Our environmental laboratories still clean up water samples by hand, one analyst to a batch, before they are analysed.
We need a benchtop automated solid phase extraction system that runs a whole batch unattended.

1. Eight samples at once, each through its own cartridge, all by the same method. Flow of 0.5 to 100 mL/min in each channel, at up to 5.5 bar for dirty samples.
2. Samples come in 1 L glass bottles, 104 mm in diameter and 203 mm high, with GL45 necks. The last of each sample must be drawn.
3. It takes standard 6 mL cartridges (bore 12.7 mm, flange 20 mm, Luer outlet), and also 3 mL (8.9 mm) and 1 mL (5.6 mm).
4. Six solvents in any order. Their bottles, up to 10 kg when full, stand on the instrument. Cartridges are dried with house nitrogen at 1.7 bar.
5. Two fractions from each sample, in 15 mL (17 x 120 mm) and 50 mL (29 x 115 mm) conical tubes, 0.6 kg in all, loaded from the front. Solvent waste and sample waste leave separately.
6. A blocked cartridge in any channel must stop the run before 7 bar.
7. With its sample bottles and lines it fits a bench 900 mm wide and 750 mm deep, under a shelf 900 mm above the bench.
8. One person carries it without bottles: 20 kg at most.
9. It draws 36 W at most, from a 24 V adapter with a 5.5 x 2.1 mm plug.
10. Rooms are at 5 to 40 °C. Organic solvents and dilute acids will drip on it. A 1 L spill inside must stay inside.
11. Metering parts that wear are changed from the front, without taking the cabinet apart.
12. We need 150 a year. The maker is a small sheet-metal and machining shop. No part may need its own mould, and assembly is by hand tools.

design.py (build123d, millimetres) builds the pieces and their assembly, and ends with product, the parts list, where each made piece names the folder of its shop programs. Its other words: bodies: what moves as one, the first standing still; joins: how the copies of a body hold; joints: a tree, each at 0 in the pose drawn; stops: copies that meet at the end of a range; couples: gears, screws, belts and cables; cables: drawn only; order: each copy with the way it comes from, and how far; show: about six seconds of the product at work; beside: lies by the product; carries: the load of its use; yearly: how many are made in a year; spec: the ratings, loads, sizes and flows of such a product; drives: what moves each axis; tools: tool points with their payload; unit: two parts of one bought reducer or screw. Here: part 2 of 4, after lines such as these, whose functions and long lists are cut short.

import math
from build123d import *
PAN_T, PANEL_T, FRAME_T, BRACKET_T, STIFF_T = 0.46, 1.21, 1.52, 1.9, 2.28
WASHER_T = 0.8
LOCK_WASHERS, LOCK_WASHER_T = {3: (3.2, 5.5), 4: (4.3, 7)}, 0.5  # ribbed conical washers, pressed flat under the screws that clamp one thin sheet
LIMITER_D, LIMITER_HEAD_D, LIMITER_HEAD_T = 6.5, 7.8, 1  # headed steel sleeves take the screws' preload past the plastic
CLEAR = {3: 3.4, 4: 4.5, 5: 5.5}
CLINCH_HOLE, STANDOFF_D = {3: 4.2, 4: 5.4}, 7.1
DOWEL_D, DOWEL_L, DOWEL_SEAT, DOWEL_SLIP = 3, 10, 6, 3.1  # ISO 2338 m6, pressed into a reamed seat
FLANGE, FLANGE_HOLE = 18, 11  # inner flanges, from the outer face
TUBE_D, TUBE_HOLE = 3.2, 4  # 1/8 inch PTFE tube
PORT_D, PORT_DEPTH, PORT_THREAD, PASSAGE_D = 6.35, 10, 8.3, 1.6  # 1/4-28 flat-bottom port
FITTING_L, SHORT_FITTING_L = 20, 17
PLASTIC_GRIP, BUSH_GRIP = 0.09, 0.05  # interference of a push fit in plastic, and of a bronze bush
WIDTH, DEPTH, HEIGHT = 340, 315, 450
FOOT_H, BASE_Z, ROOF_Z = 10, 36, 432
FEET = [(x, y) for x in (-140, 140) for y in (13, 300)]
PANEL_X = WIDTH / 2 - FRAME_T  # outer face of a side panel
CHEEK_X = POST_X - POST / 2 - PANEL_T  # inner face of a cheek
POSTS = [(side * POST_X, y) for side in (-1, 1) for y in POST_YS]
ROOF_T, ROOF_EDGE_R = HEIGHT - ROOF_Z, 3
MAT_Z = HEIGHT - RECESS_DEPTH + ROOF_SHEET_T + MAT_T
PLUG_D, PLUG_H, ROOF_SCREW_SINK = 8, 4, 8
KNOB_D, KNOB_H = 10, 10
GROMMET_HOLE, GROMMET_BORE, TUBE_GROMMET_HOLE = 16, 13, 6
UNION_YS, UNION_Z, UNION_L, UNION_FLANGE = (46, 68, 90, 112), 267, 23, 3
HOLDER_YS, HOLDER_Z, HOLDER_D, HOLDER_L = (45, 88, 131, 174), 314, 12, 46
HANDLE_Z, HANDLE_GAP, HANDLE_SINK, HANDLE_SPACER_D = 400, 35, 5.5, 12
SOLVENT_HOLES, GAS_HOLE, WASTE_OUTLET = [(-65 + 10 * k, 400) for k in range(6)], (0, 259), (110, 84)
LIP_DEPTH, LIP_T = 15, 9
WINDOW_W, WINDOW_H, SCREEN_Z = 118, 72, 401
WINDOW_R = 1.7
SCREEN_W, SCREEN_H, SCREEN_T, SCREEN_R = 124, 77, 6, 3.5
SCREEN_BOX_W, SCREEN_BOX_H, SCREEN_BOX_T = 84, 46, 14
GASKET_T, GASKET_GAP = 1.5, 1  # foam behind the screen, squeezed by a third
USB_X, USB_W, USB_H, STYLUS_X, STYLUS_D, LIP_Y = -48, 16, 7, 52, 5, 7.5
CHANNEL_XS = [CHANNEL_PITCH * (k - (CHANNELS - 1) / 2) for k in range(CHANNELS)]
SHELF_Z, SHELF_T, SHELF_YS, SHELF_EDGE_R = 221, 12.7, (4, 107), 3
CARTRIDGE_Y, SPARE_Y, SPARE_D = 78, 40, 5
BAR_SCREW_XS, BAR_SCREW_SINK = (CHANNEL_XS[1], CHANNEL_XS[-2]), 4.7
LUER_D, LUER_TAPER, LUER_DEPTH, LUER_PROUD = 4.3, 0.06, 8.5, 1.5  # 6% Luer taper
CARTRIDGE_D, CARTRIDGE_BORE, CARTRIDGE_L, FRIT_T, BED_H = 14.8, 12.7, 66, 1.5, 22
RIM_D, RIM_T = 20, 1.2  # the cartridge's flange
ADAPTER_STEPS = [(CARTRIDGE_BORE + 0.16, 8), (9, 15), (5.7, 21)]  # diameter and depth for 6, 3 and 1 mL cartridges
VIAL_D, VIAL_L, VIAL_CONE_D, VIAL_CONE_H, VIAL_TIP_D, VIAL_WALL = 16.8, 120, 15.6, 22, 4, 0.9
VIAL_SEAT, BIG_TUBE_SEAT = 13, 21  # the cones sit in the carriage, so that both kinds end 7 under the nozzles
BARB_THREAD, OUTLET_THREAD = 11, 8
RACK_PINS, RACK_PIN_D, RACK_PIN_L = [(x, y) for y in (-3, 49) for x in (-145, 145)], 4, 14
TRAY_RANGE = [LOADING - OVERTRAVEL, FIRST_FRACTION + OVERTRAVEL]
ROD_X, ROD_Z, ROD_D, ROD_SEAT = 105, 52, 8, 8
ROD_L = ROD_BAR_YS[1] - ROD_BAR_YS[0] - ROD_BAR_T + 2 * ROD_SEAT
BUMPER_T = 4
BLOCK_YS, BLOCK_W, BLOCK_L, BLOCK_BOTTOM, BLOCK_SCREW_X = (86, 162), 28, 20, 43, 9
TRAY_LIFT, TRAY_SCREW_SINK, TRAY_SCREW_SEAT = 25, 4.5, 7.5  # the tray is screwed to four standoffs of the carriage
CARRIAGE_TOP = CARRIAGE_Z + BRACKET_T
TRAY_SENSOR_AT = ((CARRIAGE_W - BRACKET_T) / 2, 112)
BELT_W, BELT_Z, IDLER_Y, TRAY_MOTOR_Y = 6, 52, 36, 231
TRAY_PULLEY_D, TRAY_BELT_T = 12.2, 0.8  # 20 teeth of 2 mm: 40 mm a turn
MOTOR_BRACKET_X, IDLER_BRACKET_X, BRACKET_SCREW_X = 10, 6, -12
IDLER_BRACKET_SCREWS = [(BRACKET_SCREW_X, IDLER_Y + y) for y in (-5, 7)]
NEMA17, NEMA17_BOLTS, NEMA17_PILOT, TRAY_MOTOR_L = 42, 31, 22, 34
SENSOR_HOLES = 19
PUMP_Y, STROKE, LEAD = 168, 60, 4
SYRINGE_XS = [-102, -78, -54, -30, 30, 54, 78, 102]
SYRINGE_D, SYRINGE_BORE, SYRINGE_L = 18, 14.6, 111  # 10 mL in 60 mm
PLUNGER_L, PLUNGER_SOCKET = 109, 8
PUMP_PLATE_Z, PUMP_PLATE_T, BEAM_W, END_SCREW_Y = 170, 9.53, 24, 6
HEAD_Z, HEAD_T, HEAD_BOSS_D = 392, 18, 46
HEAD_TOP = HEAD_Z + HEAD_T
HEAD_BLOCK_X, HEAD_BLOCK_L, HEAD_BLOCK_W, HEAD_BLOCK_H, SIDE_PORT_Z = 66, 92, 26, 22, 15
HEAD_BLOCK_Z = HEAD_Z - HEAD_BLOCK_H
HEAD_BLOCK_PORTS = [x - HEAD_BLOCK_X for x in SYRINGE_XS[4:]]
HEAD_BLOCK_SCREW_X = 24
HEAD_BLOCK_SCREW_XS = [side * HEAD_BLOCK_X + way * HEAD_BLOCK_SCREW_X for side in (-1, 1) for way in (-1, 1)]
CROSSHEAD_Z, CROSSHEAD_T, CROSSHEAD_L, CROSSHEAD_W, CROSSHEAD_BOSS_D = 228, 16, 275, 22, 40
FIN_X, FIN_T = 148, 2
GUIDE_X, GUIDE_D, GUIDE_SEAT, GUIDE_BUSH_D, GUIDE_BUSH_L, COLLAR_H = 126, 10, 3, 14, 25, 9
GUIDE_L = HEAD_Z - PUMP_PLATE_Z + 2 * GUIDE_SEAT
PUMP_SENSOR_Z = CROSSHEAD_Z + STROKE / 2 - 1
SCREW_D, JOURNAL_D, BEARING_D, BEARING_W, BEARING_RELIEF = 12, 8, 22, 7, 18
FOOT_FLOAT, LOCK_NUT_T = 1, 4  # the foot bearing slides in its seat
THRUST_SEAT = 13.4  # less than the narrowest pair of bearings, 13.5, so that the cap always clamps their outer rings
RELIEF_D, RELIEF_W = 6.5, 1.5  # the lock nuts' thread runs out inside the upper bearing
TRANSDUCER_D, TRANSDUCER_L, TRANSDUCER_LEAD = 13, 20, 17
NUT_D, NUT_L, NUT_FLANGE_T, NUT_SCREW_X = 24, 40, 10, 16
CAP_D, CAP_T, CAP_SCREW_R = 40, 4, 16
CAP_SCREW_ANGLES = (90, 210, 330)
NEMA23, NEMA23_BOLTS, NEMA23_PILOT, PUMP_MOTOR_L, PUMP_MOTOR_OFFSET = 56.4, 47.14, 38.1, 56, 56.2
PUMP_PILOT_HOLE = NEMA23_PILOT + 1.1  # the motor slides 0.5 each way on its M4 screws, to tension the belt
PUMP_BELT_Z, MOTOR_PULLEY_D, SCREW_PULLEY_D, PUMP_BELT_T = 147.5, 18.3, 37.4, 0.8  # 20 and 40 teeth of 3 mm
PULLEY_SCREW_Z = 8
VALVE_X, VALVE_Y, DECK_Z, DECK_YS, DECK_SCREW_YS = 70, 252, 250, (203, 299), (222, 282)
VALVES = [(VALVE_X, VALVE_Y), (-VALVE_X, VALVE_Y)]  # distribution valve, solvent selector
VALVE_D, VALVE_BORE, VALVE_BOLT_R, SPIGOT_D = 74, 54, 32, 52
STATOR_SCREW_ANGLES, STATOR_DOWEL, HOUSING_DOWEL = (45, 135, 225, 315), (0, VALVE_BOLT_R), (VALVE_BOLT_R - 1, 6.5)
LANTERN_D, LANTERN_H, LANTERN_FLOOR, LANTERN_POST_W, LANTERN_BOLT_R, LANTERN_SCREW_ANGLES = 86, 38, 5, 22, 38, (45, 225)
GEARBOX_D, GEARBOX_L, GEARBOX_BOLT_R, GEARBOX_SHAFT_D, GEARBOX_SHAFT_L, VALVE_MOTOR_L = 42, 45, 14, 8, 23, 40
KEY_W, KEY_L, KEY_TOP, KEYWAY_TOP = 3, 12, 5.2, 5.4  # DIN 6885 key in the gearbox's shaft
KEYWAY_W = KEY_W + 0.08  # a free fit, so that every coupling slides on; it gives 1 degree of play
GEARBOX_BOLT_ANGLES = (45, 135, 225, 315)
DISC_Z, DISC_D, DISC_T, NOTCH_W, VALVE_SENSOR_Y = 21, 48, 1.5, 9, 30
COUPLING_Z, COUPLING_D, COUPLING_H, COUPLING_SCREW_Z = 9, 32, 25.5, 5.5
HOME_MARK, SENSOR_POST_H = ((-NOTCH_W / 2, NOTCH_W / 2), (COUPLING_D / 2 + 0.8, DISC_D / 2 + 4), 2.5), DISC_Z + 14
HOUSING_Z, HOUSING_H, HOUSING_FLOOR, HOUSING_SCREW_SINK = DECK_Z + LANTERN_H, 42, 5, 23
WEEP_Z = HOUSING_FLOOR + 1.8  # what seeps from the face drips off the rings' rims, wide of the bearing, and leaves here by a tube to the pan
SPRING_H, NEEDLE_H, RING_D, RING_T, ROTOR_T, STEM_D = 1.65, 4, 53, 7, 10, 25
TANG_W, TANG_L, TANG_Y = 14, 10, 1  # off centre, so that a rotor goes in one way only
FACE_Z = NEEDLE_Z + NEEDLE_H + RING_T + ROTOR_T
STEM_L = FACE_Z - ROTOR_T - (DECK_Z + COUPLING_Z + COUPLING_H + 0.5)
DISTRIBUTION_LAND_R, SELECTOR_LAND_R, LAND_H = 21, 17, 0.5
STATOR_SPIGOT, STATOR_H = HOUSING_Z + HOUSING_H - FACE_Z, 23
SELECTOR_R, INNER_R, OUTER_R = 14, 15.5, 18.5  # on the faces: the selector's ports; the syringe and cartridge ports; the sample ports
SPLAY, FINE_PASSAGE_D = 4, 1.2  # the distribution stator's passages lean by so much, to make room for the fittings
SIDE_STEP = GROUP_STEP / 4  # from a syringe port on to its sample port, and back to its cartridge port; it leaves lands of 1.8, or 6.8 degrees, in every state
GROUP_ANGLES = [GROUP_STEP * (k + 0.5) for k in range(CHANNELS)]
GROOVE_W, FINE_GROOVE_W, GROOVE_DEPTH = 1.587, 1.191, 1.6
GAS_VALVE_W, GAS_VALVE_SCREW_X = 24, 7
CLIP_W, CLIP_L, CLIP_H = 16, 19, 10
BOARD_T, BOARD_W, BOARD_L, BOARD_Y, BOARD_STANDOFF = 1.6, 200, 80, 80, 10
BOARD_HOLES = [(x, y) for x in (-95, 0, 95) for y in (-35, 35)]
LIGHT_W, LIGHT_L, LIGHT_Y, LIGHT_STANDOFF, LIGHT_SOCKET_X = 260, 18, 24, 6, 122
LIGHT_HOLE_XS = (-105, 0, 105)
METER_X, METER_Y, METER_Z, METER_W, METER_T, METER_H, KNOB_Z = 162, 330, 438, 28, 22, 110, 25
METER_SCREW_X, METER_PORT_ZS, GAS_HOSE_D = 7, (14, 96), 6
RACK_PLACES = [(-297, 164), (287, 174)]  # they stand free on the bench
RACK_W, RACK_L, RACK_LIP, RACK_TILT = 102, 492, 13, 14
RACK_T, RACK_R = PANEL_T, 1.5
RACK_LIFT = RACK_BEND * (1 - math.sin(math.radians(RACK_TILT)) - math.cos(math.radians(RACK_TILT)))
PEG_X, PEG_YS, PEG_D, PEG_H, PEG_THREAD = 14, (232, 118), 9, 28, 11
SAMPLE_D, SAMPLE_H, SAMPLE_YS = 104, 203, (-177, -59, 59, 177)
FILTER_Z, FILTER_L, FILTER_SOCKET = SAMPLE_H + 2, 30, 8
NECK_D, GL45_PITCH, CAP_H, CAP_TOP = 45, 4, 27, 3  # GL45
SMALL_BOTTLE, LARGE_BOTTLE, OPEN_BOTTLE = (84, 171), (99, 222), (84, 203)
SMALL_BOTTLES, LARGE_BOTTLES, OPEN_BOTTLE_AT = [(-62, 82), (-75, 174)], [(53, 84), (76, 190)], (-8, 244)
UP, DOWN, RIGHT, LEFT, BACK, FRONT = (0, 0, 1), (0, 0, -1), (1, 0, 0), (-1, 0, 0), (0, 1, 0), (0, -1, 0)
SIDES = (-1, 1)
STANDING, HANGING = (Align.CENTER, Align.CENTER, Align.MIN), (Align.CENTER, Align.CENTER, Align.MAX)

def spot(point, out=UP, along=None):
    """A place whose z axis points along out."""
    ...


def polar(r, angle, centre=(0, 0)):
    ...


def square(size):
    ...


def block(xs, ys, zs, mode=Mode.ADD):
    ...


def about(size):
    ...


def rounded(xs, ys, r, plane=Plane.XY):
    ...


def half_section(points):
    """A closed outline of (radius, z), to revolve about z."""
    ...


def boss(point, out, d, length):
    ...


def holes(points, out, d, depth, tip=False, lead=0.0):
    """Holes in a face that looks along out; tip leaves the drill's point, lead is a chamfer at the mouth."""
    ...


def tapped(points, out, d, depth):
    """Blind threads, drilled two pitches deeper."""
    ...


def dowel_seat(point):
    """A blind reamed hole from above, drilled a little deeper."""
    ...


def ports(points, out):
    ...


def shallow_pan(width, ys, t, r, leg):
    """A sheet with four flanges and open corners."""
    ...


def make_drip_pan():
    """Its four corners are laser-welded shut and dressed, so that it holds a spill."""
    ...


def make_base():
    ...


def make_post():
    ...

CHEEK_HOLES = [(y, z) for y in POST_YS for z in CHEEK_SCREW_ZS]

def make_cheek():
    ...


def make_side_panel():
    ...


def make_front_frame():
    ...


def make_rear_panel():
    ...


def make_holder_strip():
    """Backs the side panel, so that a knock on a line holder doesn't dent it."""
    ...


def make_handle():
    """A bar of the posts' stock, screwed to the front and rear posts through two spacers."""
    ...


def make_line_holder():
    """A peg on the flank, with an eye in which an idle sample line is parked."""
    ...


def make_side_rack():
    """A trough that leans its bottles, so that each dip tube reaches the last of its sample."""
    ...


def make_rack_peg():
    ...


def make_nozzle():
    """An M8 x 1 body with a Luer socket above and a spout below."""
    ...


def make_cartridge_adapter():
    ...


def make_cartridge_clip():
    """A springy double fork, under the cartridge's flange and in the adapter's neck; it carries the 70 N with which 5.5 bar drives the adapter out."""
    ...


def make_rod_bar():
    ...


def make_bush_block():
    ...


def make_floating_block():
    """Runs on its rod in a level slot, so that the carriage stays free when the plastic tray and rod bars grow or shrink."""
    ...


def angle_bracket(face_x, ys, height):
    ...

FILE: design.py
def make_idler_bracket():
    axis = BELT_Z - BASE_Z
    with BuildPart() as bracket:
        angle_bracket(IDLER_BRACKET_X, (-11, 13), axis + 8)
        holes([(IDLER_BRACKET_X, 0, axis)], LEFT, CLINCH_HOLE[3], BRACKET_T)
        with BuildSketch():  # slots, to tension the belt
            with Locations(*[(x, y - IDLER_Y) for x, y in IDLER_BRACKET_SCREWS]):
                SlotCenterToCenter(2.5, CLEAR[4], rotation=90)
        extrude(amount=BRACKET_T, mode=Mode.SUBTRACT)
    return bracket.part


# ---- Syringe bank ----
def beam_outline(length, width, boss_d):
    """A bar with a round boss in its middle."""
    with BuildSketch() as outline:
        Rectangle(length, width)
        Circle(boss_d / 2)
        fillet([v for v in outline.vertices() if abs(v.X) < boss_d / 2], 8)
    return outline.sketch


def end_threads(z):
    for side in SIDES:
        tapped([(side * CHEEK_X, way * END_SCREW_Y, z) for way in SIDES], (side, 0, 0), 4, 11)


def make_pump_plate():
    with BuildPart() as plate:
        with BuildSketch() as outline:
            Rectangle(2 * CHEEK_X, BEAM_W)
            add(rounded(about(NEMA23 + 2), (-23, PUMP_MOTOR_OFFSET + NEMA23 / 2 + 1), 3))
            fillet([v for v in outline.vertices() if abs(v.X) < NEMA23 and abs(abs(v.Y) - BEAM_W / 2) < 0.01], 7)
        extrude(amount=-PUMP_PLATE_T)
        holes([(0, 0, 0)], UP, BEARING_D, BEARING_W, lead=0.5)
        holes([(0, 0, 0)], UP, BEARING_RELIEF, PUMP_PLATE_T)
        holes([(0, PUMP_MOTOR_OFFSET, 0)], UP, PUMP_PILOT_HOLE, PUMP_PLATE_T, lead=0.5)
        holes([(x, PUMP_MOTOR_OFFSET + y, 0) for x, y in square(NEMA23_BOLTS)], UP, 4, PUMP_PLATE_T)
        holes([(side * GUIDE_X, 0, 0) for side in SIDES], UP, GUIDE_D, GUIDE_SEAT, lead=0.5)
        holes([(side * GUIDE_X, 0, 0) for side in SIDES], UP, CLEAR[5], PUMP_PLATE_T)
        end_threads(-PUMP_PLATE_T / 2)
    return plate.part


def make_head_plate():
    with BuildPart() as plate:
        extrude(beam_outline(2 * CHEEK_X, BEAM_W, HEAD_BOSS_D), amount=HEAD_T)
        holes([(0, 0, HEAD_T)], UP, BEARING_D, THRUST_SEAT, lead=0.5)
        holes([(0, 0, HEAD_T)], UP, BEARING_RELIEF, HEAD_T)
        tapped([(*polar(CAP_SCREW_R, a), HEAD_T) for a in CAP_SCREW_ANGLES], UP, 3, 9)
        holes([(side * GUIDE_X, 0, 0) for side in SIDES], DOWN, GUIDE_D, GUIDE_SEAT, lead=0.5)
        holes([(side * GUIDE_X, 0, HEAD_T) for side in SIDES], UP, CLEAR[5], HEAD_T)
        holes([(side * GUIDE_X, 0, HEAD_T) for side in SIDES], UP, 10, 6)
        holes([(x, 0, HEAD_T) for x in HEAD_BLOCK_SCREW_XS], UP, CLEAR[4], HEAD_T)
        holes([(x, 0, HEAD_T) for x in HEAD_BLOCK_SCREW_XS], UP, 8, 6)
        end_threads(HEAD_T / 2)
    return plate.part


def make_bearing_cap():
    with BuildPart() as cap:
        revolve(half_section([(9.5, 0), (CAP_D / 2, 0), (CAP_D / 2, CAP_T - 0.5), (CAP_D / 2 - 0.5, CAP_T), (9.5, CAP_T)]), Axis.Z)
        holes([(*polar(CAP_SCREW_R, a), CAP_T) for a in CAP_SCREW_ANGLES], UP, CLEAR[3], CAP_T)
    return cap.part


def make_head_block():
    """Four syringes screw in from below; each passage meets a port for its line at the back, and one for its pressure sensor in front."""
    half = HEAD_BLOCK_W / 2
    with BuildPart() as head:
        block(about(HEAD_BLOCK_L), about(HEAD_BLOCK_W), (0, HEAD_BLOCK_H))
        ports([(x, 0, 0) for x in HEAD_BLOCK_PORTS], DOWN)
        for way in (FRONT, BACK):
            ports([(x, way[1] * half, SIDE_PORT_Z) for x in HEAD_BLOCK_PORTS], way)
        holes([(x, 0, 0) for x in HEAD_BLOCK_PORTS], DOWN, 2, SIDE_PORT_Z + 1.2, tip=True)
        holes([(x, half, SIDE_PORT_Z) for x in HEAD_BLOCK_PORTS], BACK, PASSAGE_D, HEAD_BLOCK_W)
        tapped([(side * HEAD_BLOCK_SCREW_X, 0, HEAD_BLOCK_H) for side in SIDES], UP, 4, 10)
    return head.part


def make_crosshead():
    with BuildPart() as head:
        with BuildSketch() as outline:
            add(beam_outline(CROSSHEAD_L, CROSSHEAD_W, CROSSHEAD_BOSS_D))
            Rectangle(FIN_X, FIN_T, align=(Align.MIN, Align.CENTER))  # breaks the home sensor's beam
            fillet([v for v in outline.vertices() if abs(v.X - CROSSHEAD_L / 2) < 0.01 and abs(v.Y) < FIN_T], 7)
        extrude(amount=-CROSSHEAD_T)
        holes([(0, 0, -CROSSHEAD_T)], DOWN, NUT_D + 0.1, CROSSHEAD_T, lead=0.5)
        holes([(side * NUT_SCREW_X, 0, 0) for side in SIDES], UP, CLEAR[4], CROSSHEAD_T)
        holes([(side * GUIDE_X, 0, 0) for side in SIDES], UP, GUIDE_BUSH_D, CROSSHEAD_T, lead=0.5)
        holes([(x, 0, 0) for x in SYRINGE_XS], UP, 8.2, PLUNGER_SOCKET, lead=0.5)
        holes([(x, -CROSSHEAD_W / 2, -PLUNGER_SOCKET / 2) for x in SYRINGE_XS], FRONT, 3, CROSSHEAD_W / 2)
    return head.part


# ---- Rotary valves ----
def make_valve_deck():
    with BuildPart() as deck:
        shallow_pan(2 * CHEEK_X, DECK_YS, PANEL_T, 1.5, -FLANGE)
        holes([(CHEEK_X, y, -FLANGE_HOLE) for y in DECK_SCREW_YS], RIGHT, CLINCH_HOLE[3], 2 * CHEEK_X)
        for x, y in VALVES:
            extrude(rounded([x + v for v in about(NEMA17 + 1)], [y + v for v in about(NEMA17 + 1)], 4), amount=-PANEL_T, mode=Mode.SUBTRACT)
        holes([(*polar(LANTERN_BOLT_R, a, centre), 0) for centre in VALVES for a in LANTERN_SCREW_ANGLES], UP, CLINCH_HOLE[3], PANEL_T)
        holes([(side * GAS_VALVE_SCREW_X, VALVE_Y, 0) for side in SIDES], UP, CLEAR[3], PANEL_T)
    return deck.part


def make_valve_lantern():
    """Carries the gear motor below, the valve housing on two posts, and the home sensor on a third."""
    with BuildPart() as lantern:
        Cylinder(LANTERN_D / 2, LANTERN_FLOOR, align=STANDING)
        with BuildSketch():
            Circle(VALVE_D / 2)
            Circle(SPIGOT_D / 2, mode=Mode.SUBTRACT)
            Rectangle(LANTERN_D, LANTERN_POST_W, mode=Mode.INTERSECT)
        extrude(amount=LANTERN_H)
        block((-5, 5), (VALVE_SENSOR_Y, VALVE_SENSOR_Y + 8), (0, SENSOR_POST_H))
        holes([(0, 0, 0)], DOWN, NEMA17_PILOT + 0.1, LANTERN_FLOOR, lead=0.5)
        holes([(*polar(GEARBOX_BOLT_R, a), 0) for a in GEARBOX_BOLT_ANGLES] + [(*polar(LANTERN_BOLT_R, a), 0) for a in LANTERN_SCREW_ANGLES], DOWN, CLEAR[3], LANTERN_FLOOR)
        tapped([(side * VALVE_BOLT_R, 0, LANTERN_H) for side in SIDES], UP, 3, 8)
        dowel_seat((*HOUSING_DOWEL, LANTERN_H))
        holes([(0, VALVE_SENSOR_Y + 8, DISC_Z + z) for z in about(SENSOR_HOLES)], BACK, 3, 8)
    return lantern.part


def make_valve_coupling():
    r, disc, bore = COUPLING_D / 2, DISC_Z - COUPLING_Z, GEARBOX_SHAFT_D / 2
    with BuildPart() as coupling:
        revolve(half_section([(bore, COUPLING_H), (bore, 0.5), (bore + 0.5, 0), (r - 0.5, 0), (r, 0.5), (r, disc - DISC_T / 2), (DISC_D / 2, disc - DISC_T / 2),
                              (DISC_D / 2, disc + DISC_T / 2), (r, disc + DISC_T / 2), (r, COUPLING_H - 0.5), (r - 0.5, COUPLING_H)]), Axis.Z)
        block(about(COUPLING_D), [TANG_Y + y for y in about(TANG_W + 0.1)], (COUPLING_H - TANG_L, COUPLING_H), Mode.SUBTRACT)
        block((0, KEYWAY_TOP), about(KEYWAY_W), (0, COUPLING_H), Mode.SUBTRACT)
        extrude(rounded(*HOME_MARK), amount=COUPLING_H, mode=Mode.SUBTRACT)
        holes([(0, -r, COUPLING_SCREW_Z)], FRONT, 4, r)
    return coupling.part


def make_valve_housing():
    r, bore, stem, spigot = VALVE_D / 2, VALVE_BORE / 2, STEM_D / 2, SPIGOT_D / 2 - 0.05
    with BuildPart() as housing:
        revolve(half_section([(stem, -2), (spigot - 0.5, -2), (spigot, -1.5), (spigot, 0), (r - 0.5, 0), (r, 0.5), (r, HOUSING_H - 0.5), (r - 0.5, HOUSING_H), (bore + 0.5, HOUSING_H),
                              (bore, HOUSING_H - 0.5), (bore, HOUSING_FLOOR), (stem + 0.5, HOUSING_FLOOR), (stem, HOUSING_FLOOR - 0.5)]), Axis.Z)
        tapped([(*polar(VALVE_BOLT_R, a), HOUSING_H) for a in STATOR_SCREW_ANGLES], UP, 4, 10)
        dowel_seat((*STATOR_DOWEL, HOUSING_H))
        holes([(*HOUSING_DOWEL, 0)], DOWN, DOWEL_SLIP, DOWEL_SEAT, tip=True)
        holes([(0, r, WEEP_Z)], BACK, TUBE_D, r - bore + 1)
        holes([(side * VALVE_BOLT_R, 0, HOUSING_H) for side in SIDES], UP, CLEAR[3], HOUSING_H)
        holes([(side * VALVE_BOLT_R, 0, HOUSING_H) for side in SIDES], UP, 6.5, HOUSING_SCREW_SINK)
    return housing.part


def make_thrust_ring():
    """One backs the needle bearing's lower race; the other spreads the springs' force under the soft rotor, and turns with it."""
    r, bore = RING_D / 2, STEM_D / 2 + 0.05
    with BuildPart() as ring:
        revolve(half_section([(bore, 0), (r, 0), (r, RING_T), (bore + 0.6, RING_T), (bore, RING_T - 0.6)]), Axis.Z)
    return ring.part


def rotor_blank(land):
    r, stem, end = VALVE_BORE / 2 - 0.15, STEM_D / 2 - 0.08, -ROTOR_T - STEM_L - TANG_L
    revolve(half_section([(0, 0), (land, 0), (land, -LAND_H), (r - 0.5, -LAND_H), (r, -LAND_H - 0.5), (r, 0.5 - ROTOR_T), (r - 0.5, -ROTOR_T), (stem, -ROTOR_T), (stem, end + 0.5), (stem - 0.5, end), (0, end)]), Axis.Z)
    for side in SIDES:
        block(about(STEM_D), sorted((TANG_Y + side * TANG_W / 2, side * STEM_D)), (end, end + TANG_L), Mode.SUBTRACT)


def groove(angle, r0, r1, width):
    """A straight groove along a radius."""
    with Locations(Rot(0, 0, angle) * Pos((r0 + r1) / 2, 0)):
        SlotCenterToCenter(r1 - r0, width)


def make_distribution_rotor():
    """Each L joins a syringe to its cartridge or its sample; the spokes join the selector to all syringes or, for drying, to all cartridges. The land is lapped."""
    with BuildPart() as rotor:
        rotor_blank(DISTRIBUTION_LAND_R)
        with BuildSketch():
            for angle in GROUP_ANGLES:
                SlotArc(Edge.make_circle(INNER_R, start_angle=angle - SIDE_STEP, end_angle=angle), FINE_GROOVE_W)
                groove(angle, INNER_R, OUTER_R, FINE_GROOVE_W)
                groove(angle + SIDE_STEP, 0, INNER_R, FINE_GROOVE_W)
        extrude(amount=-GROOVE_DEPTH, mode=Mode.SUBTRACT)
    return rotor.part


def make_selector_rotor():
    """One groove joins the middle to one of eight ports. The land is lapped."""
    with BuildPart() as rotor:
        rotor_blank(SELECTOR_LAND_R)
        with BuildSketch():
            groove(GROUP_ANGLES[0], 0, SELECTOR_R, GROOVE_W)
        extrude(amount=-GROOVE_DEPTH, mode=Mode.SUBTRACT)
    return rotor.part


# The distribution stator's passages: from a place on the face to the floor of a port
PORT_FLOOR = STATOR_H - PORT_DEPTH
SPLAYED = [[((*polar(r, a + turn), 0), (*polar(r + way * SPLAY, a + turn), PORT_FLOOR)) for a in GROUP_ANGLES] for r, turn, way in ((INNER_R, 0, -1), (INNER_R, -SIDE_STEP, 1), (OUTER_R, SIDE_STEP, 1))]
SYRINGE_PORTS, CARTRIDGE_PORTS, SAMPLE_PORTS = [[floor[:2] for _, floor in ring] for ring in SPLAYED]
SOURCE_PORTS = [polar(SELECTOR_R, a) for a in GROUP_ANGLES]
SELECTOR_PORTS = [(0, 0), *SOURCE_PORTS]
DISTRIBUTION_PORTS = [(0, 0), *SYRINGE_PORTS, *SAMPLE_PORTS, *CARTRIDGE_PORTS]


def stator(places, straight):
    """A lapped face under ports at places; those in straight have an upright passage."""
    r, spigot = VALVE_D / 2, VALVE_BORE / 2 - 0.05
    revolve(half_section([(0, 0), (spigot - 0.5, 0), (spigot, 0.5), (spigot, STATOR_SPIGOT), (r, STATOR_SPIGOT), (r, STATOR_H - 0.5), (r - 0.5, STATOR_H), (0, STATOR_H)]), Axis.Z)
    ports([(x, y, STATOR_H) for x, y in places], UP)
    holes([(x, y, STATOR_H) for x, y in straight], UP, PASSAGE_D, STATOR_H)
    holes([(*polar(VALVE_BOLT_R, a), STATOR_H) for a in STATOR_SCREW_ANGLES], UP, CLEAR[4], STATOR_H)
    holes([(*STATOR_DOWEL, STATOR_H)], UP, DOWEL_SLIP, STATOR_H)


def make_distribution_stator():
    with BuildPart() as disc:
        stator(DISTRIBUTION_PORTS, DISTRIBUTION_PORTS[:1])
        for face, floor in sum(SPLAYED, []):
            along = Vector(floor) - Vector(face)
            with Locations(Plane(Vector(face) + along / 2, z_dir=along)):
                Cylinder(FINE_PASSAGE_D / 2, along.length + 1, mode=Mode.SUBTRACT)
    return disc.part


def make_selector_stator():
    with BuildPart() as disc:
        stator(SELECTOR_PORTS, SELECTOR_PORTS)
    return disc.part


# ---- Boards ----
def make_controller():
    with BuildPart() as board:
        block(about(BOARD_W), about(BOARD_L), (0, BOARD_T))
        holes([(x, y, 0) for x, y in BOARD_HOLES], DOWN, 3.2, BOARD_T)
    return board.part


def make_light_bar():
    with BuildPart() as board:
        block(about(LIGHT_W), about(LIGHT_L), (0, BOARD_T))
        holes([(x, 0, 0) for x in LIGHT_HOLE_XS], DOWN, 3.2, BOARD_T)
    return board.part


# ---- Bought: standard parts ----
def hex_socket(z, across, depth):
    with BuildSketch(Plane.XY.offset(z)) as socket:
        RegularPolygon(across / 2, 6, major_radius=False)
    extrude(socket.sketch, amount=-depth, mode=Mode.SUBTRACT)


def hex_body(zs, across):
    with BuildSketch(Plane.XY.offset(zs[0])) as outline:
        RegularPolygon(across / 2, 6, major_radius=False)
    extrude(outline.sketch, amount=zs[1] - zs[0])


def make_cap_screw(d, length):
    head, key = {3: (5.5, 2.5), 4: (7, 3), 5: (8.5, 4)}[d]
    with BuildPart() as screw:
        revolve(half_section([(0, -length), (d / 2, -length), (d / 2, 0), (head / 2, 0), (head / 2, 0.9 * d), (head / 2 - 0.1 * d, d), (0, d)]), Axis.Z)
        hex_socket(d, key, 0.55 * d)
    return screw.part


def make_button_screw(d, length):
    r, high, key = 0.95 * d, 0.55 * d, {3: 2, 4: 2.5}[d]
    with BuildPart() as screw:
        revolve(half_section([(0, -length), (d / 2, -length), (d / 2, 0), (r, 0), (r, 0.2 * high), (0.8 * r, 0.65 * high), (0.45 * r, high), (0, high)]), Axis.Z)
        hex_socket(high, key, 0.6 * high)
    return screw.part


def make_set_screw(d, length):
    with BuildPart() as screw:
        revolve(half_section([(0, -length), (0.38 * d, -length), (d / 2, 0.12 * d - length), (d / 2, 0), (0, 0)]), Axis.Z)
        hex_socket(0, d / 2, d / 2)
    return screw.part


def make_clinch_nut(d):
    body, high = {3: (6.3, 1.5), 4: (7.9, 2)}[d]
    with BuildPart() as nut:
        revolve(half_section([(d / 2, -0.9), (CLINCH_HOLE[d] / 2, -0.9), (CLINCH_HOLE[d] / 2, 0), (body / 2, 0), (body / 2, high), (d / 2, high)]), Axis.Z)
    return nut.part


def make_thin_nut(d, across):
    with BuildPart() as nut:
        hex_body((0, d / 2), across)
        holes([(0, 0, 0)], DOWN, d, d / 2)
    return nut.part


def make_sleeve(bore, outside, length):
    with BuildPart() as sleeve:
        revolve(half_section([(bore / 2, 0), (outside / 2, 0), (outside / 2, length), (bore / 2, length)]), Axis.Z)
    return sleeve.part


def make_limiter(length):
    """A headed compression limiter for M4; the screw bears on z = 0."""
    r, bore, head = (LIMITER_D + PLASTIC_GRIP) / 2, CLEAR[4] / 2, LIMITER_HEAD_D / 2
    with BuildPart() as limiter:
        revolve(half_section([(bore, 0), (head, 0), (head, -LIMITER_HEAD_T), (r, -LIMITER_HEAD_T), (r, 0.6 - length), (r - 0.15, -length), (bore, -length)]), Axis.Z)
    return limiter.part


def make_rod(d, length, thread=0):
    with BuildPart() as rod:
        Cylinder(d / 2, length, align=STANDING)
        chamfer(rod.edges().filter_by(GeomType.CIRCLE), 0.4)
        if thread:
            holes([(0, 0, 0)], DOWN, thread, 15)
            holes([(0, 0, length)], UP, thread, 15)
    return rod.part


def make_foot():
    with BuildPart() as foot:
        Cone(8.4, 10, FOOT_H, align=HANGING)
    return foot.part


def make_grommet(hole, bore, sheet):
    r, t = hole / 2, sheet / 2
    with BuildPart() as grommet:
        revolve(half_section([(bore / 2, -t - 1.5), (r + 0.8, -t - 1.5), (r + 0.8, -t), (r, -t), (r, t), (r + 1.5, t), (r + 1.5, t + 1.5), (bore / 2, t + 1.5)]), Axis.Z)
    return grommet.part


def make_collar():
    """A slit collar, with its clamp screw's head in a counterbore."""
    with BuildPart() as collar:
        revolve(half_section([(GUIDE_D / 2, 0), (12, 0), (12, COLLAR_H), (GUIDE_D / 2, COLLAR_H)]), Axis.Z)
        block((0, 12), about(1), (0, COLLAR_H), Mode.SUBTRACT)
        holes([(8.3, 12, COLLAR_H / 2)], BACK, 5.8, 8.5)
        boss((8.3, 3.5, COLLAR_H / 2), BACK, 5.5, 3)
        boss((8.3, 3.5, COLLAR_H / 2), FRONT, 3, 10)
    return collar.part


def make_disc_spring():
    """DIN 2093 C 50, as fitted."""
    with BuildPart() as spring:
        revolve(half_section([(12.7, 0), (25, SPRING_H - 1.25), (25, SPRING_H), (12.7, 1.25)]), Axis.Z)
    return spring.part


def make_cable_clip():
    with BuildPart() as clip:
        extrude(rounded(about(CLIP_W), (-CLIP_L, 0), 1), amount=CLIP_H / 2, both=True)
        extrude(rounded(about(CLIP_W - 2.4), (1.2 - CLIP_L, -1.6), 1), amount=CLIP_H / 2, both=True, mode=Mode.SUBTRACT)
    return clip.part


def make_knob():
    r = KNOB_D / 2
    with BuildPart() as knob:
        revolve(half_section([(0, 0), (r - 1.5, 0), (r - 1.5, KNOB_H / 2), (r, KNOB_H / 2 + 1), (r, KNOB_H - 1), (r - 1, KNOB_H), (0, KNOB_H)]), Axis.Z)
        holes([(0, 0, 0)], DOWN, 3, 7)
    return knob.part


# ---- Bought: drives ----
def stepper_case(size, zs):
    with BuildSketch(Plane.XY.offset(zs[0])) as outline:
        Rectangle(size, size)
        chamfer(outline.vertices(), size / 10)
    extrude(outline.sketch, amount=zs[1] - zs[0])


def make_tray_motor():
    with BuildPart() as motor:
        stepper_case(NEMA17, (-TRAY_MOTOR_L, 0))
        boss((0, 0, 0), UP, NEMA17_PILOT, 1.8)
        holes([(0, 0, 1.8)], UP, 5.1, 21.8)
        holes([(x, y, 0) for x, y in square(NEMA17_BOLTS)], UP, 3, 5)
    return motor.part


def make_pump_motor():
    with BuildPart() as motor:
        stepper_case(NEMA23, (-PUMP_MOTOR_L, -5))
        holes([(x, y, -5) for x, y in square(NEMA23_BOLTS)], UP, 12, PUMP_MOTOR_L)
        extrude(rounded(about(NEMA23), about(NEMA23), 4), amount=-5)
        boss((0, 0, 0), UP, NEMA23_PILOT, 1.6)
        holes([(0, 0, 1.6)], UP, 6.45, 21.6)
        holes([(x, y, 0) for x, y in square(NEMA23_BOLTS)], UP, 5, 5)
    return motor.part


def make_valve_motor():
    with BuildPart() as motor:
        stepper_case(NEMA17, (-GEARBOX_L - VALVE_MOTOR_L, -GEARBOX_L))
        boss((0, 0, 0), DOWN, GEARBOX_D, GEARBOX_L)
        boss((0, 0, 0), UP, NEMA17_PILOT, 2)
        holes([(0, 0, 2)], UP, GEARBOX_SHAFT_D + 0.1, 22)
        holes([(*polar(GEARBOX_BOLT_R, a), 0) for a in GEARBOX_BOLT_ANGLES], UP, 3, 7)
    return motor.part


def make_motor_shaft(d, length):
    """The turning part of a motor, with a flat toward +x."""
    with BuildPart() as shaft:
        boss((0, 0, -20), UP, d, length + 20)
        block((d / 2 - 0.5, d), about(d), (6, length), Mode.SUBTRACT)
    return shaft.part


def make_gearbox_shaft():
    """The turning part of a geared motor, with its key toward +x."""
    with BuildPart() as shaft:
        boss((0, 0, -20), UP, GEARBOX_SHAFT_D, GEARBOX_SHAFT_L + 20)
        block((0, KEY_TOP), about(KEY_W), (GEARBOX_SHAFT_L - 1 - KEY_L, GEARBOX_SHAFT_L - 1))
    return shaft.part


def make_pulley(d, teeth, bore, hub):
    """A flanged timing pulley: the belt's middle is at z = 0, the hub above, with a set screw toward +x."""
    with BuildPart() as pulley:
        Cylinder(d / 2, BELT_W + 1)
        with PolarLocations(d / 2, teeth):
            Cylinder(0.9 * d / teeth, BELT_W + 1, mode=Mode.SUBTRACT)
        for way in (UP, DOWN):
            boss((0, 0, way[2] * (BELT_W + 1) / 2), way, d + 4, 1)
        boss((0, 0, 4.5), UP, hub, 7)
        holes([(0, 0, 11.5)], UP, bore, 16)
        holes([(hub / 2, 0, PULLEY_SCREW_Z)], RIGHT, 3, hub / 2)
    return pulley.part


def make_idler_wheel():
    r = TRAY_PULLEY_D / 2
    with BuildPart() as wheel:
        revolve(half_section([(3.05, -4.5), (r + 2, -4.5), (r + 2, -3.5), (r, -3.5), (r, 3.5), (r + 2, 3.5), (r + 2, 4.5), (3.05, 4.5)]), Axis.Z)
    return wheel.part


def make_idler_hub():
    with BuildPart() as hub:
        revolve(half_section([(1.55, -IDLER_BRACKET_X), (4, -IDLER_BRACKET_X), (4, -4.8), (3, -4.8), (3, 4.8), (4, 4.8), (4, 5.5), (1.55, 5.5)]), Axis.Z)
    return hub.part


def make_belt(d0, d1, span, t):
    """A closed belt round two pulleys on the y axis; its teeth are not drawn."""
    lean = math.degrees(math.asin((d0 - d1) / 2 / span))
    with BuildPart() as belt:
        for grow, mode in ((t, Mode.ADD), (0, Mode.SUBTRACT)):
            r0, r1 = d0 / 2 + grow, d1 / 2 + grow
            a, b, c, d = polar(r0, lean), polar(r1, lean, (0, span)), polar(r1, 180 - lean, (0, span)), polar(r0, 180 - lean)
            with BuildSketch():
                with BuildLine():
                    Line(a, b)
                    ThreePointArc(b, (0, span + r1), c)
                    Line(c, d)
                    ThreePointArc(d, (0, -r0), a)
                make_face()
            extrude(amount=BELT_W / 2, both=True, mode=mode)
    return belt.part


LOCK_Z = HEAD_TOP - THRUST_SEAT + 2 * BEARING_W  # the bearings end here, and the lock nuts' thread begins
SCREW_TOP = LOCK_Z + 2 * LOCK_NUT_T + 2


def make_lead_screw():
    r, journal, bottom, shoulder = SCREW_D / 2, JOURNAL_D / 2, PUMP_BELT_Z - 4.5, LOCK_Z - 2 * BEARING_W
    with BuildPart() as screw:
        revolve(half_section([(0, bottom), (journal, bottom), (journal, PUMP_PLATE_Z + FOOT_FLOAT), (r, PUMP_PLATE_Z + FOOT_FLOAT), (r, shoulder), (journal, shoulder),
                              (journal, LOCK_Z - RELIEF_W), (RELIEF_D / 2, LOCK_Z - RELIEF_W), (RELIEF_D / 2, LOCK_Z), (journal, LOCK_Z), (journal, SCREW_TOP), (0, SCREW_TOP)]), Axis.Z)
        block((journal - 0.5, r), about(JOURNAL_D), (bottom, PUMP_BELT_Z + 12), Mode.SUBTRACT)
    return screw.part


def make_lead_nut():
    with BuildPart() as nut:
        extrude(rounded(about(40), about(30), 10), amount=-NUT_FLANGE_T)
        boss((0, 0, 0), UP, NUT_D, NUT_L - NUT_FLANGE_T)
        holes([(0, 0, NUT_L - NUT_FLANGE_T)], UP, SCREW_D + 0.1, NUT_L)
        holes([(side * NUT_SCREW_X, 0, 0) for side in SIDES], UP, 4, NUT_FLANGE_T)
    return nut.part


def make_bearing_ring(outer):
    """A ring of a 608 or 708 bearing; the balls are drawn as a band on the outer ring."""
    points = [(6.3, 0.3), (9, 0.3), (9, 0), (BEARING_D / 2, 0), (BEARING_D / 2, BEARING_W), (9, BEARING_W), (9, BEARING_W - 0.3), (6.3, BEARING_W - 0.3)]
    with BuildPart() as ring:
        revolve(half_section(points if outer else [(JOURNAL_D / 2, 0), (6.25, 0), (6.25, BEARING_W), (JOURNAL_D / 2, BEARING_W)]), Axis.Z)
    return ring.part


def make_home_sensor():
    with BuildPart() as sensor:
        block(about(25), about(7), (0, 3))
        block(about(13), about(7), (0, 12))
        block(about(5), about(7), (3, 12), Mode.SUBTRACT)
        holes([(x, 0, 0) for x in about(SENSOR_HOLES)], DOWN, 3.2, 3)
    return sensor.part


# ---- Bought: liquid and gas parts ----
def make_fitting(head, length=FITTING_L):
    """A 1/4-28 nut with its ferrule; z = 0 bears on the port's floor."""
    with BuildPart() as fitting:
        revolve(half_section([(0.8, 0), (2.5, 0), (2.5, 3.2), (PORT_D / 2, 3.2), (PORT_D / 2, 11), (head / 2, 11.8), (head / 2, length), (TUBE_D / 2, length), (TUBE_D / 2, 1), (0.8, 1)]), Axis.Z)
    return fitting.part


def make_pressure_sensor():
    """z = 0 bears on the port's floor; the lead leaves at the side."""
    with BuildPart() as sensor:
        revolve(half_section([(0.8, 0), (2.5, 0), (2.5, 3.2), (PORT_D / 2, 3.2), (PORT_D / 2, 11), (TRANSDUCER_D / 2, 11), (TRANSDUCER_D / 2, TRANSDUCER_L), (0, TRANSDUCER_L), (0, 1), (0.8, 1)]), Axis.Z)
        hex_body((11, 14), 14)
    return sensor.part


def make_union():
    with BuildPart() as union:
        hex_body((-UNION_FLANGE, 0), 14)
        boss((0, 0, 0), UP, 10, UNION_L - UNION_FLANGE)
        ports([(0, 0, -UNION_FLANGE)], DOWN)
        ports([(0, 0, UNION_L - UNION_FLANGE)], UP)
        holes([(0, 0, 0)], DOWN, PASSAGE_D, UNION_L)
    return union.part


def make_syringe_barrel():
    """z = 0 is the mouth of the port that it screws into."""
    end, r, bore = PORT_DEPTH - SYRINGE_L, SYRINGE_D / 2, SYRINGE_BORE / 2
    with BuildPart() as barrel:
        revolve(half_section([(0.8, PORT_DEPTH), (2.5, PORT_DEPTH), (2.5, 6.8), (PORT_D / 2, 6.8), (PORT_D / 2, -0.5), (r, -0.5), (r, end), (bore, end), (bore, -10), (0.8, -10)]), Axis.Z)
    return barrel.part


def make_plunger():
    tip = SYRINGE_BORE / 2 - 0.02
    with BuildPart() as plunger:
        revolve(half_section([(0, 0), (3.5, 0), (4, 0.5), (4, 10), (3, 10), (3, PLUNGER_L - 12), (tip, PLUNGER_L - 12), (tip, PLUNGER_L), (0, PLUNGER_L)]), Axis.Z)
    return plunger.part


def make_cartridge():  # its mouth is drawn as the adapter stretches it
    mouth, plug = (ADAPTER_STEPS[0][0] - PLASTIC_GRIP) / 2, CARTRIDGE_L - ADAPTER_STEPS[0][1]
    r, bore, root = CARTRIDGE_D / 2, CARTRIDGE_BORE / 2, (LUER_D + LUER_TAPER * LUER_PROUD + PLASTIC_GRIP) / 2
    with BuildPart() as barrel:
        revolve(half_section([(1, -9), (root - 4.5 * LUER_TAPER, -9), (root, 0), (r, 0), (r, CARTRIDGE_L - RIM_T), (RIM_D / 2, CARTRIDGE_L - RIM_T), (RIM_D / 2, CARTRIDGE_L), (mouth, CARTRIDGE_L), (mouth, plug), (bore, plug - 3), (bore, 1), (1, 1)]), Axis.Z)
    return barrel.part


def make_disc(d, t):
    with BuildPart() as disc:
        Cylinder(d / 2, t, align=STANDING)
    return disc.part


def make_vial():  # the cap's thread is left off
    """z = 0 is its tip."""
    outside = [(VIAL_TIP_D / 2, 0), (VIAL_CONE_D / 2, VIAL_CONE_H), (VIAL_D / 2, VIAL_L)]
    inside = [(r - VIAL_WALL, max(z, VIAL_WALL)) for r, z in outside[::-1]]
    with BuildPart() as vial:
        revolve(half_section([(0, 0), *outside, *inside, (0, VIAL_WALL)]), Axis.Z)
    return vial.part


def make_line_filter():
    """A tube is pushed into each end."""
    with BuildPart() as line_filter:
        Cylinder(5, FILTER_L, align=STANDING)
        holes([(0, 0, 0)], DOWN, PASSAGE_D, FILTER_L)
        holes([(0, 0, 0)], DOWN, TUBE_D, FILTER_SOCKET)
        holes([(0, 0, FILTER_L)], UP, TUBE_D, FILTER_SOCKET)
    return line_filter.part


def make_hose_barb():
    with BuildPart() as barb:
        revolve(half_section([(0, -BARB_THREAD), (4, -BARB_THREAD), (4, 12), (4.6, 12), (3.8, 19), (0, 19)]), Axis.Z)
        hex_body((0, 4), 11)
        holes([(0, 0, 19)], UP, 5.5, 19 + BARB_THREAD)
    return barb.part


def make_waste_outlet():
    """A bulkhead union with a barb at each end; z = 0 bears on the panel."""
    inner = -OUTLET_THREAD
    with BuildPart() as outlet:
        revolve(half_section([(0, inner - 15), (3.8, inner - 15), (4.6, inner - 8), (4, inner - 8), (4, inner), (5, inner), (5, 0), (4, 0), (4, 12), (4.6, 12), (3.8, 19), (0, 19)]), Axis.Z)
        hex_body((0, 4), 14)
        holes([(0, 0, 19)], UP, 5.5, 34 + OUTLET_THREAD)
    return outlet.part


def make_gas_valve():
    with BuildPart() as valve:
        block(about(GAS_VALVE_W), about(GAS_VALVE_W), (0, 18))
        boss((0, 0, 18), UP, 22, 28)
        for way in (FRONT, BACK):
            ports([(0, way[1] * GAS_VALVE_W / 2, GAS_HOLE[1] - DECK_Z)], way)
        holes([(0, GAS_VALVE_W / 2, GAS_HOLE[1] - DECK_Z)], BACK, PASSAGE_D, GAS_VALVE_W)
        holes([(side * GAS_VALVE_SCREW_X, 0, 0) for side in SIDES], DOWN, 3, 7)
    return valve.part

def make_flowmeter():
    with BuildPart() as meter:
        block(about(METER_W), about(METER_T), (0, METER_H))
        chamfer(meter.edges().filter_by(Axis.Z), 1.5)
        holes([(0, -3, METER_H - 8)], UP, 7, METER_H - 20)
        for z, d in zip(METER_PORT_ZS, (GAS_HOSE_D, TUBE_D)):  # push-in fittings
            boss((0, METER_T / 2, z), BACK, 10, 12)
            holes([(0, METER_T / 2 + 12, z)], BACK, d, 10)
            holes([(0, METER_T / 2 + 12, z)], BACK, 2.5, METER_T / 2 + 15)
        holes([(0, -METER_T / 2, KNOB_Z)], FRONT, 5, 4)
        holes([(side * METER_SCREW_X, 0, 0) for side in SIDES], DOWN, 3, 8)
        for k in range(11):
            block((5, 10 + 2 * (k % 5 == 0)), (-METER_T / 2, 0.3 - METER_T / 2), (42 + 5 * k, 42.5 + 5 * k), Mode.SUBTRACT)
    return meter.part


def make_flowmeter_knob():
    with BuildPart() as knob:
        revolve(half_section([(0, -4), (2.5, -4), (2.5, 0), (6, 0), (6, 8), (11, 8), (11, 20), (9.5, 22), (6, 22), (6, 21), (0, 21)]), Axis.Z)
        with Locations((0, 0, 15)), PolarLocations(11.4, 16):
            Cylinder(1, 14, mode=Mode.SUBTRACT)
    return knob.part


def bottle_outline(d, height, neck, shoulder, wall):
    """Half of a bottle: a round heel, a shoulder from the body to the neck, and a bead under the thread."""
    r, throat, rise = d / 2 - wall, neck / 2 - 2 - wall, height - 36
    with BuildSketch(Plane.XZ) as outline:
        with BuildLine():
            Polyline((0, height), (0, wall), (d / 2 - 10, wall))
            RadiusArc((d / 2 - 10, wall), (r, 10), wall - 10)
            Line((r, 10), (r, rise - shoulder[0]))
            Bezier((r, rise - shoulder[0]), (r, rise - shoulder[0] + shoulder[1]), (throat + shoulder[2], rise - shoulder[3] - wall), (throat, rise - wall))
            bead = [] if wall else [(throat, height - 31), (throat + 4, height - 29), (throat + 4, height - 27), (throat, height - 25), (throat, height - 20), (neck / 2, height - 19), (neck / 2, height - 2)]
            Polyline((throat, rise - wall), *bead, (throat, height), (0, height))
        make_face()
    return outline.sketch


def make_bottle(d, height, neck, shoulder):
    """shoulder: its height, how far it rises straight, and how far out and down it leaves the neck."""
    with BuildPart() as bottle:
        revolve(bottle_outline(d, height, neck, shoulder, 0), Axis.Z)
        revolve(bottle_outline(d, height, neck, shoulder, 2.5), Axis.Z, mode=Mode.SUBTRACT)
    return bottle.part


def make_bottle_cap():
    """z = 0 bears on the bottle's mouth."""
    with BuildPart() as cap:
        revolve(half_section([(2, 0), (NECK_D / 2, 0), (NECK_D / 2, CAP_TOP - CAP_H), (27, CAP_TOP - CAP_H), (26, CAP_TOP - 1.5), (24.5, CAP_TOP), (2, CAP_TOP)]), Axis.Z)
        with Locations((0, 0, CAP_TOP)), PolarLocations(27.4, 28):
            Cylinder(1.9, CAP_H - 4, align=HANGING, mode=Mode.SUBTRACT)
        holes([(0, 12, CAP_TOP)], UP, 1, CAP_TOP)  # lets air in as solvent is drawn
    return cap.part


def make_cap_gland():
    with BuildPart() as gland:
        revolve(half_section([(TUBE_D / 2, -CAP_TOP), (2 + PLASTIC_GRIP / 2, -CAP_TOP), (2 + PLASTIC_GRIP / 2, 0), (7, 0), (7, 7), (5.5, 8.5), (TUBE_D / 2, 8.5)]), Axis.Z)
    return gland.part


# ---- Bought: electrics ----
def make_screen():
    with BuildPart() as screen:
        extrude(rounded(about(SCREEN_W), about(SCREEN_H), SCREEN_R, Plane.XZ), amount=SCREEN_T)
        block(about(SCREEN_BOX_W), (0, SCREEN_BOX_T + GASKET_GAP), about(SCREEN_BOX_H))
        extrude(rounded(about(WINDOW_W - 1), about(WINDOW_H - 1), WINDOW_R, Plane.XZ), amount=SCREEN_T + 2)
        block(about(111), (-SCREEN_T - 2, -SCREEN_T - 0.5), about(64), Mode.SUBTRACT)
    return screen.part


def make_screen_glass():
    with BuildPart() as glass:
        block(about(111), (-SCREEN_T - 1.5, -SCREEN_T - 0.5), about(64))
    return glass.part


def make_usb_socket():
    with BuildPart() as socket:
        with BuildSketch():
            SlotOverall(USB_W + PLASTIC_GRIP, USB_H + PLASTIC_GRIP)
        extrude(amount=-LIP_T)
        with BuildSketch():
            SlotOverall(8.4, 2.6)
        extrude(amount=-6, mode=Mode.SUBTRACT)
    return socket.part


def make_stylus():
    r = STYLUS_D / 2
    with BuildPart() as stylus:
        revolve(half_section([(0, -70), (0.6, -70), (r, -60), (r, 0), (3.5, 0), (3.5, 1), (r, 2), (0, 2)]), Axis.Z)
    return stylus.part


def make_switch():
    with BuildPart() as switch:
        block(about(21), about(15), (0, 2))
        block(about(19), about(12.7), (-11, 0))
        for x in (-3.5, 3.5):
            block((x - 0.4, x + 0.4), about(4.8), (-17.1, -11))
        with BuildSketch(Plane.XZ):
            Polygon((-8.3, 2), (8.3, 2), (8.3, 5), (0, 3.1), (-8.3, 3.1), align=None)
        extrude(amount=5, both=True)
    return switch.part


def make_jack():
    with BuildPart() as jack:
        revolve(half_section([(0, -13), (3.25, -13), (3.25, -8), (4, -8), (4, 0), (5, 0), (5, 2), (2.85, 2), (2.85, -7), (1, -7), (1, 1), (0, 1)]), Axis.Z)
    return jack.part


# ---- Places ----
def flanks(places, x, way=1):
    """Places (y, z) on both sides of the cabinet, at x; way 1 looks outward, -1 inward."""
    return [spot((side * x, y, z), (side * way, 0, 0)) for side in SIDES for y, z in places]


def level(places, z, out=UP):
    return [spot((x, y, z), out) for x, y in places]


def under(places, distance):
    return [place * Pos(0, 0, -distance) for place in places]


CHEEK_OUT, FLANGE_IN = CHEEK_X + PANEL_T, CHEEK_X - PANEL_T
CARTRIDGES = [(x, CARTRIDGE_Y) for x in CHANNEL_XS]
GUIDES = [(side * GUIDE_X, PUMP_Y) for side in SIDES]
SYRINGES = [(x, PUMP_Y) for x in SYRINGE_XS]
COLLAR_ZS = (CROSSHEAD_Z - CROSSHEAD_T - STROKE / 2 - COLLAR_H, CROSSHEAD_Z - CROSSHEAD_T + GUIDE_BUSH_L + STROKE / 2)
BUMPER_YS = (BLOCK_YS[0] - BLOCK_L / 2 + TRAY_RANGE[0] - BUMPER_T, BLOCK_YS[1] + BLOCK_L / 2 + TRAY_RANGE[1])
BEARING_ZS = (LOCK_Z - 2 * BEARING_W, LOCK_Z - BEARING_W)
VIAL_Z = CARRIAGE_TOP - VIAL_CONE_H * (VIAL_SEAT - VIAL_TIP_D) / (VIAL_CONE_D - VIAL_TIP_D)
PORT_Z = FACE_Z + PORT_FLOOR
TRANSDUCER_Y, HEAD_PORT_Y = [PUMP_Y + side * (HEAD_BLOCK_W / 2 - PORT_DEPTH) for side in SIDES]
HEAD_PORT_Z = HEAD_BLOCK_Z + SIDE_PORT_Z
INNER_UNION_X, OUTER_UNION_X = CHEEK_X - UNION_FLANGE + PORT_DEPTH, CHEEK_X - UNION_FLANGE + UNION_L - PORT_DEPTH
PUMP_MOTOR_Y = PUMP_Y + PUMP_MOTOR_OFFSET
TRAY_MOTOR = spot((MOTOR_BRACKET_X + BRACKET_T, TRAY_MOTOR_Y, BELT_Z), LEFT)
TRAY_PULLEY = spot((0, TRAY_MOTOR_Y, BELT_Z), LEFT)
IDLER = spot((0, IDLER_Y, BELT_Z), LEFT)
SCREW_PULLEY, MOTOR_PULLEY = Pos(0, PUMP_Y, PUMP_BELT_Z), Pos(0, PUMP_MOTOR_Y, PUMP_BELT_Z)
SENSORS = [spot((*TRAY_SENSOR_AT, BASE_Z)), spot((CHEEK_X, PUMP_Y, PUMP_SENSOR_Z), LEFT), *[spot((x, y + VALVE_SENSOR_Y, DECK_Z + DISC_Z), FRONT, UP) for x, y in VALVES]]
STATOR_SCREWS, STATOR_TOP = [polar(VALVE_BOLT_R, a, centre) for centre in VALVES for a in STATOR_SCREW_ANGLES], FACE_Z + STATOR_H
HOLDERS = [(y, HOLDER_Z) for y in HOLDER_YS]
LANTERN_SCREWS = [polar(LANTERN_BOLT_R, a, centre) for centre in VALVES for a in LANTERN_SCREW_ANGLES]
BOARD_POSTS, LIGHT_POSTS = [(x, BOARD_Y + y) for x, y in BOARD_HOLES], [(x, LIGHT_Y) for x in LIGHT_HOLE_XS]
RACKS = [Pos(*place, RACK_LIFT) * Rot(0, 0, 90 - 90 * side) * Rot(0, -RACK_TILT, 0) for place, side in zip(RACK_PLACES, SIDES)]
PEGS = [rack * Pos(PEG_X, -side * y, RACK_T) for rack, side in zip(RACKS, SIDES) for y in PEG_YS]
SAMPLES = [rack * Pos(RACK_T + SAMPLE_D / 2, side * y, RACK_T) for rack, side in zip(RACKS, SIDES) for y in SAMPLE_YS]
CAPS = [(x, y, MAT_Z + size[1]) for places, size in ((SMALL_BOTTLES, SMALL_BOTTLE), (LARGE_BOTTLES, LARGE_BOTTLE)) for x, y in places]
GAS_PORTS = [spot((0, VALVE_Y + way * (GAS_VALVE_W / 2 - PORT_DEPTH), GAS_HOLE[1]), (0, way, 0)) for way in SIDES]


def pulley_screw(pulley, bore, length):
    """A set screw whose tip bears on the shaft's flat."""
    return pulley * spot((bore / 2 - 0.5 + length, 0, PULLEY_SCREW_Z), RIGHT)


if __name__ == "__main__":
    post, cheek, side_panel, holder, rack, peg = make_post(), make_cheek(), make_side_panel(), make_line_holder(), make_side_rack(), make_rack_peg()
    nozzle, adapter, rod_bar, bush_block, floating_block, head_block = make_nozzle(), make_cartridge_adapter(), make_rod_bar(), make_bush_block(), make_floating_block(), make_head_block()
    lantern, coupling, housing, thrust_ring, fork = make_valve_lantern(), make_valve_coupling(), make_valve_housing(), make_thrust_ring(), make_cartridge_clip()
    cap = {size: make_cap_screw(*size) for size in ((3, 6), (3, 8), (3, 10), (3, 12), (3, 25), (4, 10), (4, 12), (4, 16), (4, 20), (4, 25), (4, 50), (5, 16), (5, 20), (5, 55))}
    button = {size: make_button_screw(*size) for size in ((3, 6), (3, 8), (3, 16), (4, 10), (4, 12), (4, 35))}
    grub = {size: make_set_screw(*size) for size in ((3, 5), (3, 6), (3, 10), (4, 12))}
    clinch, shelf_nut, union_nut, foot, collar = make_clinch_nut(3), make_clinch_nut(4), make_thin_nut(10, 16), make_foot(), make_collar()
    grommet, wall_grommet, rear_grommet = make_grommet(GROMMET_HOLE, GROMMET_BORE, PANEL_T), *[make_grommet(TUBE_GROMMET_HOLE, TUBE_D + 0.2, t) for t in (PANEL_T, FRAME_T)]
    fitting, union, barrel, plunger, cartridge, vial, barb = make_fitting(8.4), make_union(), make_syringe_barrel(), make_plunger(), make_cartridge(), make_vial(), make_hose_barb()
    frit, sorbent, plug, line_filter = make_disc(CARTRIDGE_BORE, FRIT_T), make_disc(CARTRIDGE_BORE, BED_H), make_disc(PLUG_D + PLASTIC_GRIP, PLUG_H), make_line_filter()
    rod, guide, pin = make_rod(ROD_D, ROD_L), make_rod(GUIDE_D, GUIDE_L, 5), make_rod(RACK_PIN_D, RACK_PIN_L)
    rod_bush, guide_bush, bumper = make_sleeve(ROD_D + 0.06, ROD_D + 2 + PLASTIC_GRIP, BLOCK_L), make_sleeve(GUIDE_D + 0.06, GUIDE_BUSH_D + BUSH_GRIP, GUIDE_BUSH_L), make_sleeve(ROD_D - 0.3, 15, BUMPER_T)
    inner_ring, outer_ring, sensor, spring = make_bearing_ring(False), make_bearing_ring(True), make_home_sensor(), make_disc_spring()
    race, cage, washer, lock_nut = make_sleeve(STEM_D, 42, 1), make_sleeve(STEM_D, 42, NEEDLE_H - 1), make_sleeve(4.3, 9, WASHER_T), make_thin_nut(8, 13)
    strip, clip, slim_fitting, short_fitting = make_holder_strip(), make_cable_clip(), make_fitting(6.6), make_fitting(8.4, SHORT_FITTING_L)
    handle, handle_spacer = make_handle(), make_sleeve(CLEAR[5], HANDLE_SPACER_D, HANDLE_GAP)
    knob, transducer, dowel, tray_standoff = make_knob(), make_pressure_sensor(), make_rod(DOWEL_D, DOWEL_L), make_sleeve(4, STANDOFF_D, TRAY_LIFT)
    lock_washer = {d: make_sleeve(*size, LOCK_WASHER_T) for d, size in LOCK_WASHERS.items()}
    roof_sleeve, bar_sleeve = make_limiter(ROOF_T - ROOF_SCREW_SINK), make_limiter(SHELF_T - BAR_SCREW_SINK)
    valve_motor, valve_shaft = make_valve_motor(), make_gearbox_shaft()
    board_standoff, light_standoff = make_sleeve(3, CLINCH_HOLE[3], BOARD_STANDOFF), make_sleeve(3, CLINCH_HOLE[3], LIGHT_STANDOFF)
    small_bottle, large_bottle = make_bottle(*SMALL_BOTTLE, NECK_D, (28, 16, 6, 8)), make_bottle(*LARGE_BOTTLE, NECK_D, (50, 18, 6, 14))
    sample_bottle, bottle_cap, gland = make_bottle(SAMPLE_D, SAMPLE_H, NECK_D, (42, 26, 16, 3)), make_bottle_cap(), make_cap_gland()
    assembly = Compound(children=[
        Pos(0, 0, FOOT_H) * make_drip_pan(),  # Drip pan-1
        Pos(0, 0, BASE_Z) * make_base(),  # Base-1
        *[p * foot for p in level(FEET, FOOT_H)],  # Foot
        *[p * post for p in level(POSTS, BASE_Z)],  # Post
        *[p * washer for p in level(POSTS, FOOT_H, DOWN)],  # Pan seal
        *[p * button[4, 35] for p in level(POSTS, FOOT_H - WASHER_T, DOWN)],  # Base screw
        *[Pos(side * (CHEEK_X + PANEL_T / 2), 0, 0) * cheek for side in SIDES],  # Cheek
        *[p * lock_washer[3] for p in flanks(CHEEK_HOLES, CHEEK_X, -1)],  # Cheek lock washer
        *[p * button[3, 8] for p in flanks(CHEEK_HOLES, CHEEK_X - LOCK_WASHER_T, -1)],  # Cheek screw
        *[Pos(side * (PANEL_X - PANEL_T / 2), 0, 0) * side_panel for side in SIDES],  # Side panel
        *[p * holder for p in flanks(HOLDERS, PANEL_X)],  # Line holder
        *[Pos(side * (PANEL_X - PANEL_T - STIFF_T / 2), 0, HOLDER_Z) * strip for side in SIDES],  # Holder strip
        *[p * button[4, 12] for p in flanks(HOLDERS, PANEL_X - PANEL_T - STIFF_T, -1)],  # Holder screw
        Pos(0, 0, 0) * make_front_frame(),  # Front frame-1
        Pos(0, DEPTH, 0) * make_rear_panel(),  # Rear panel-1
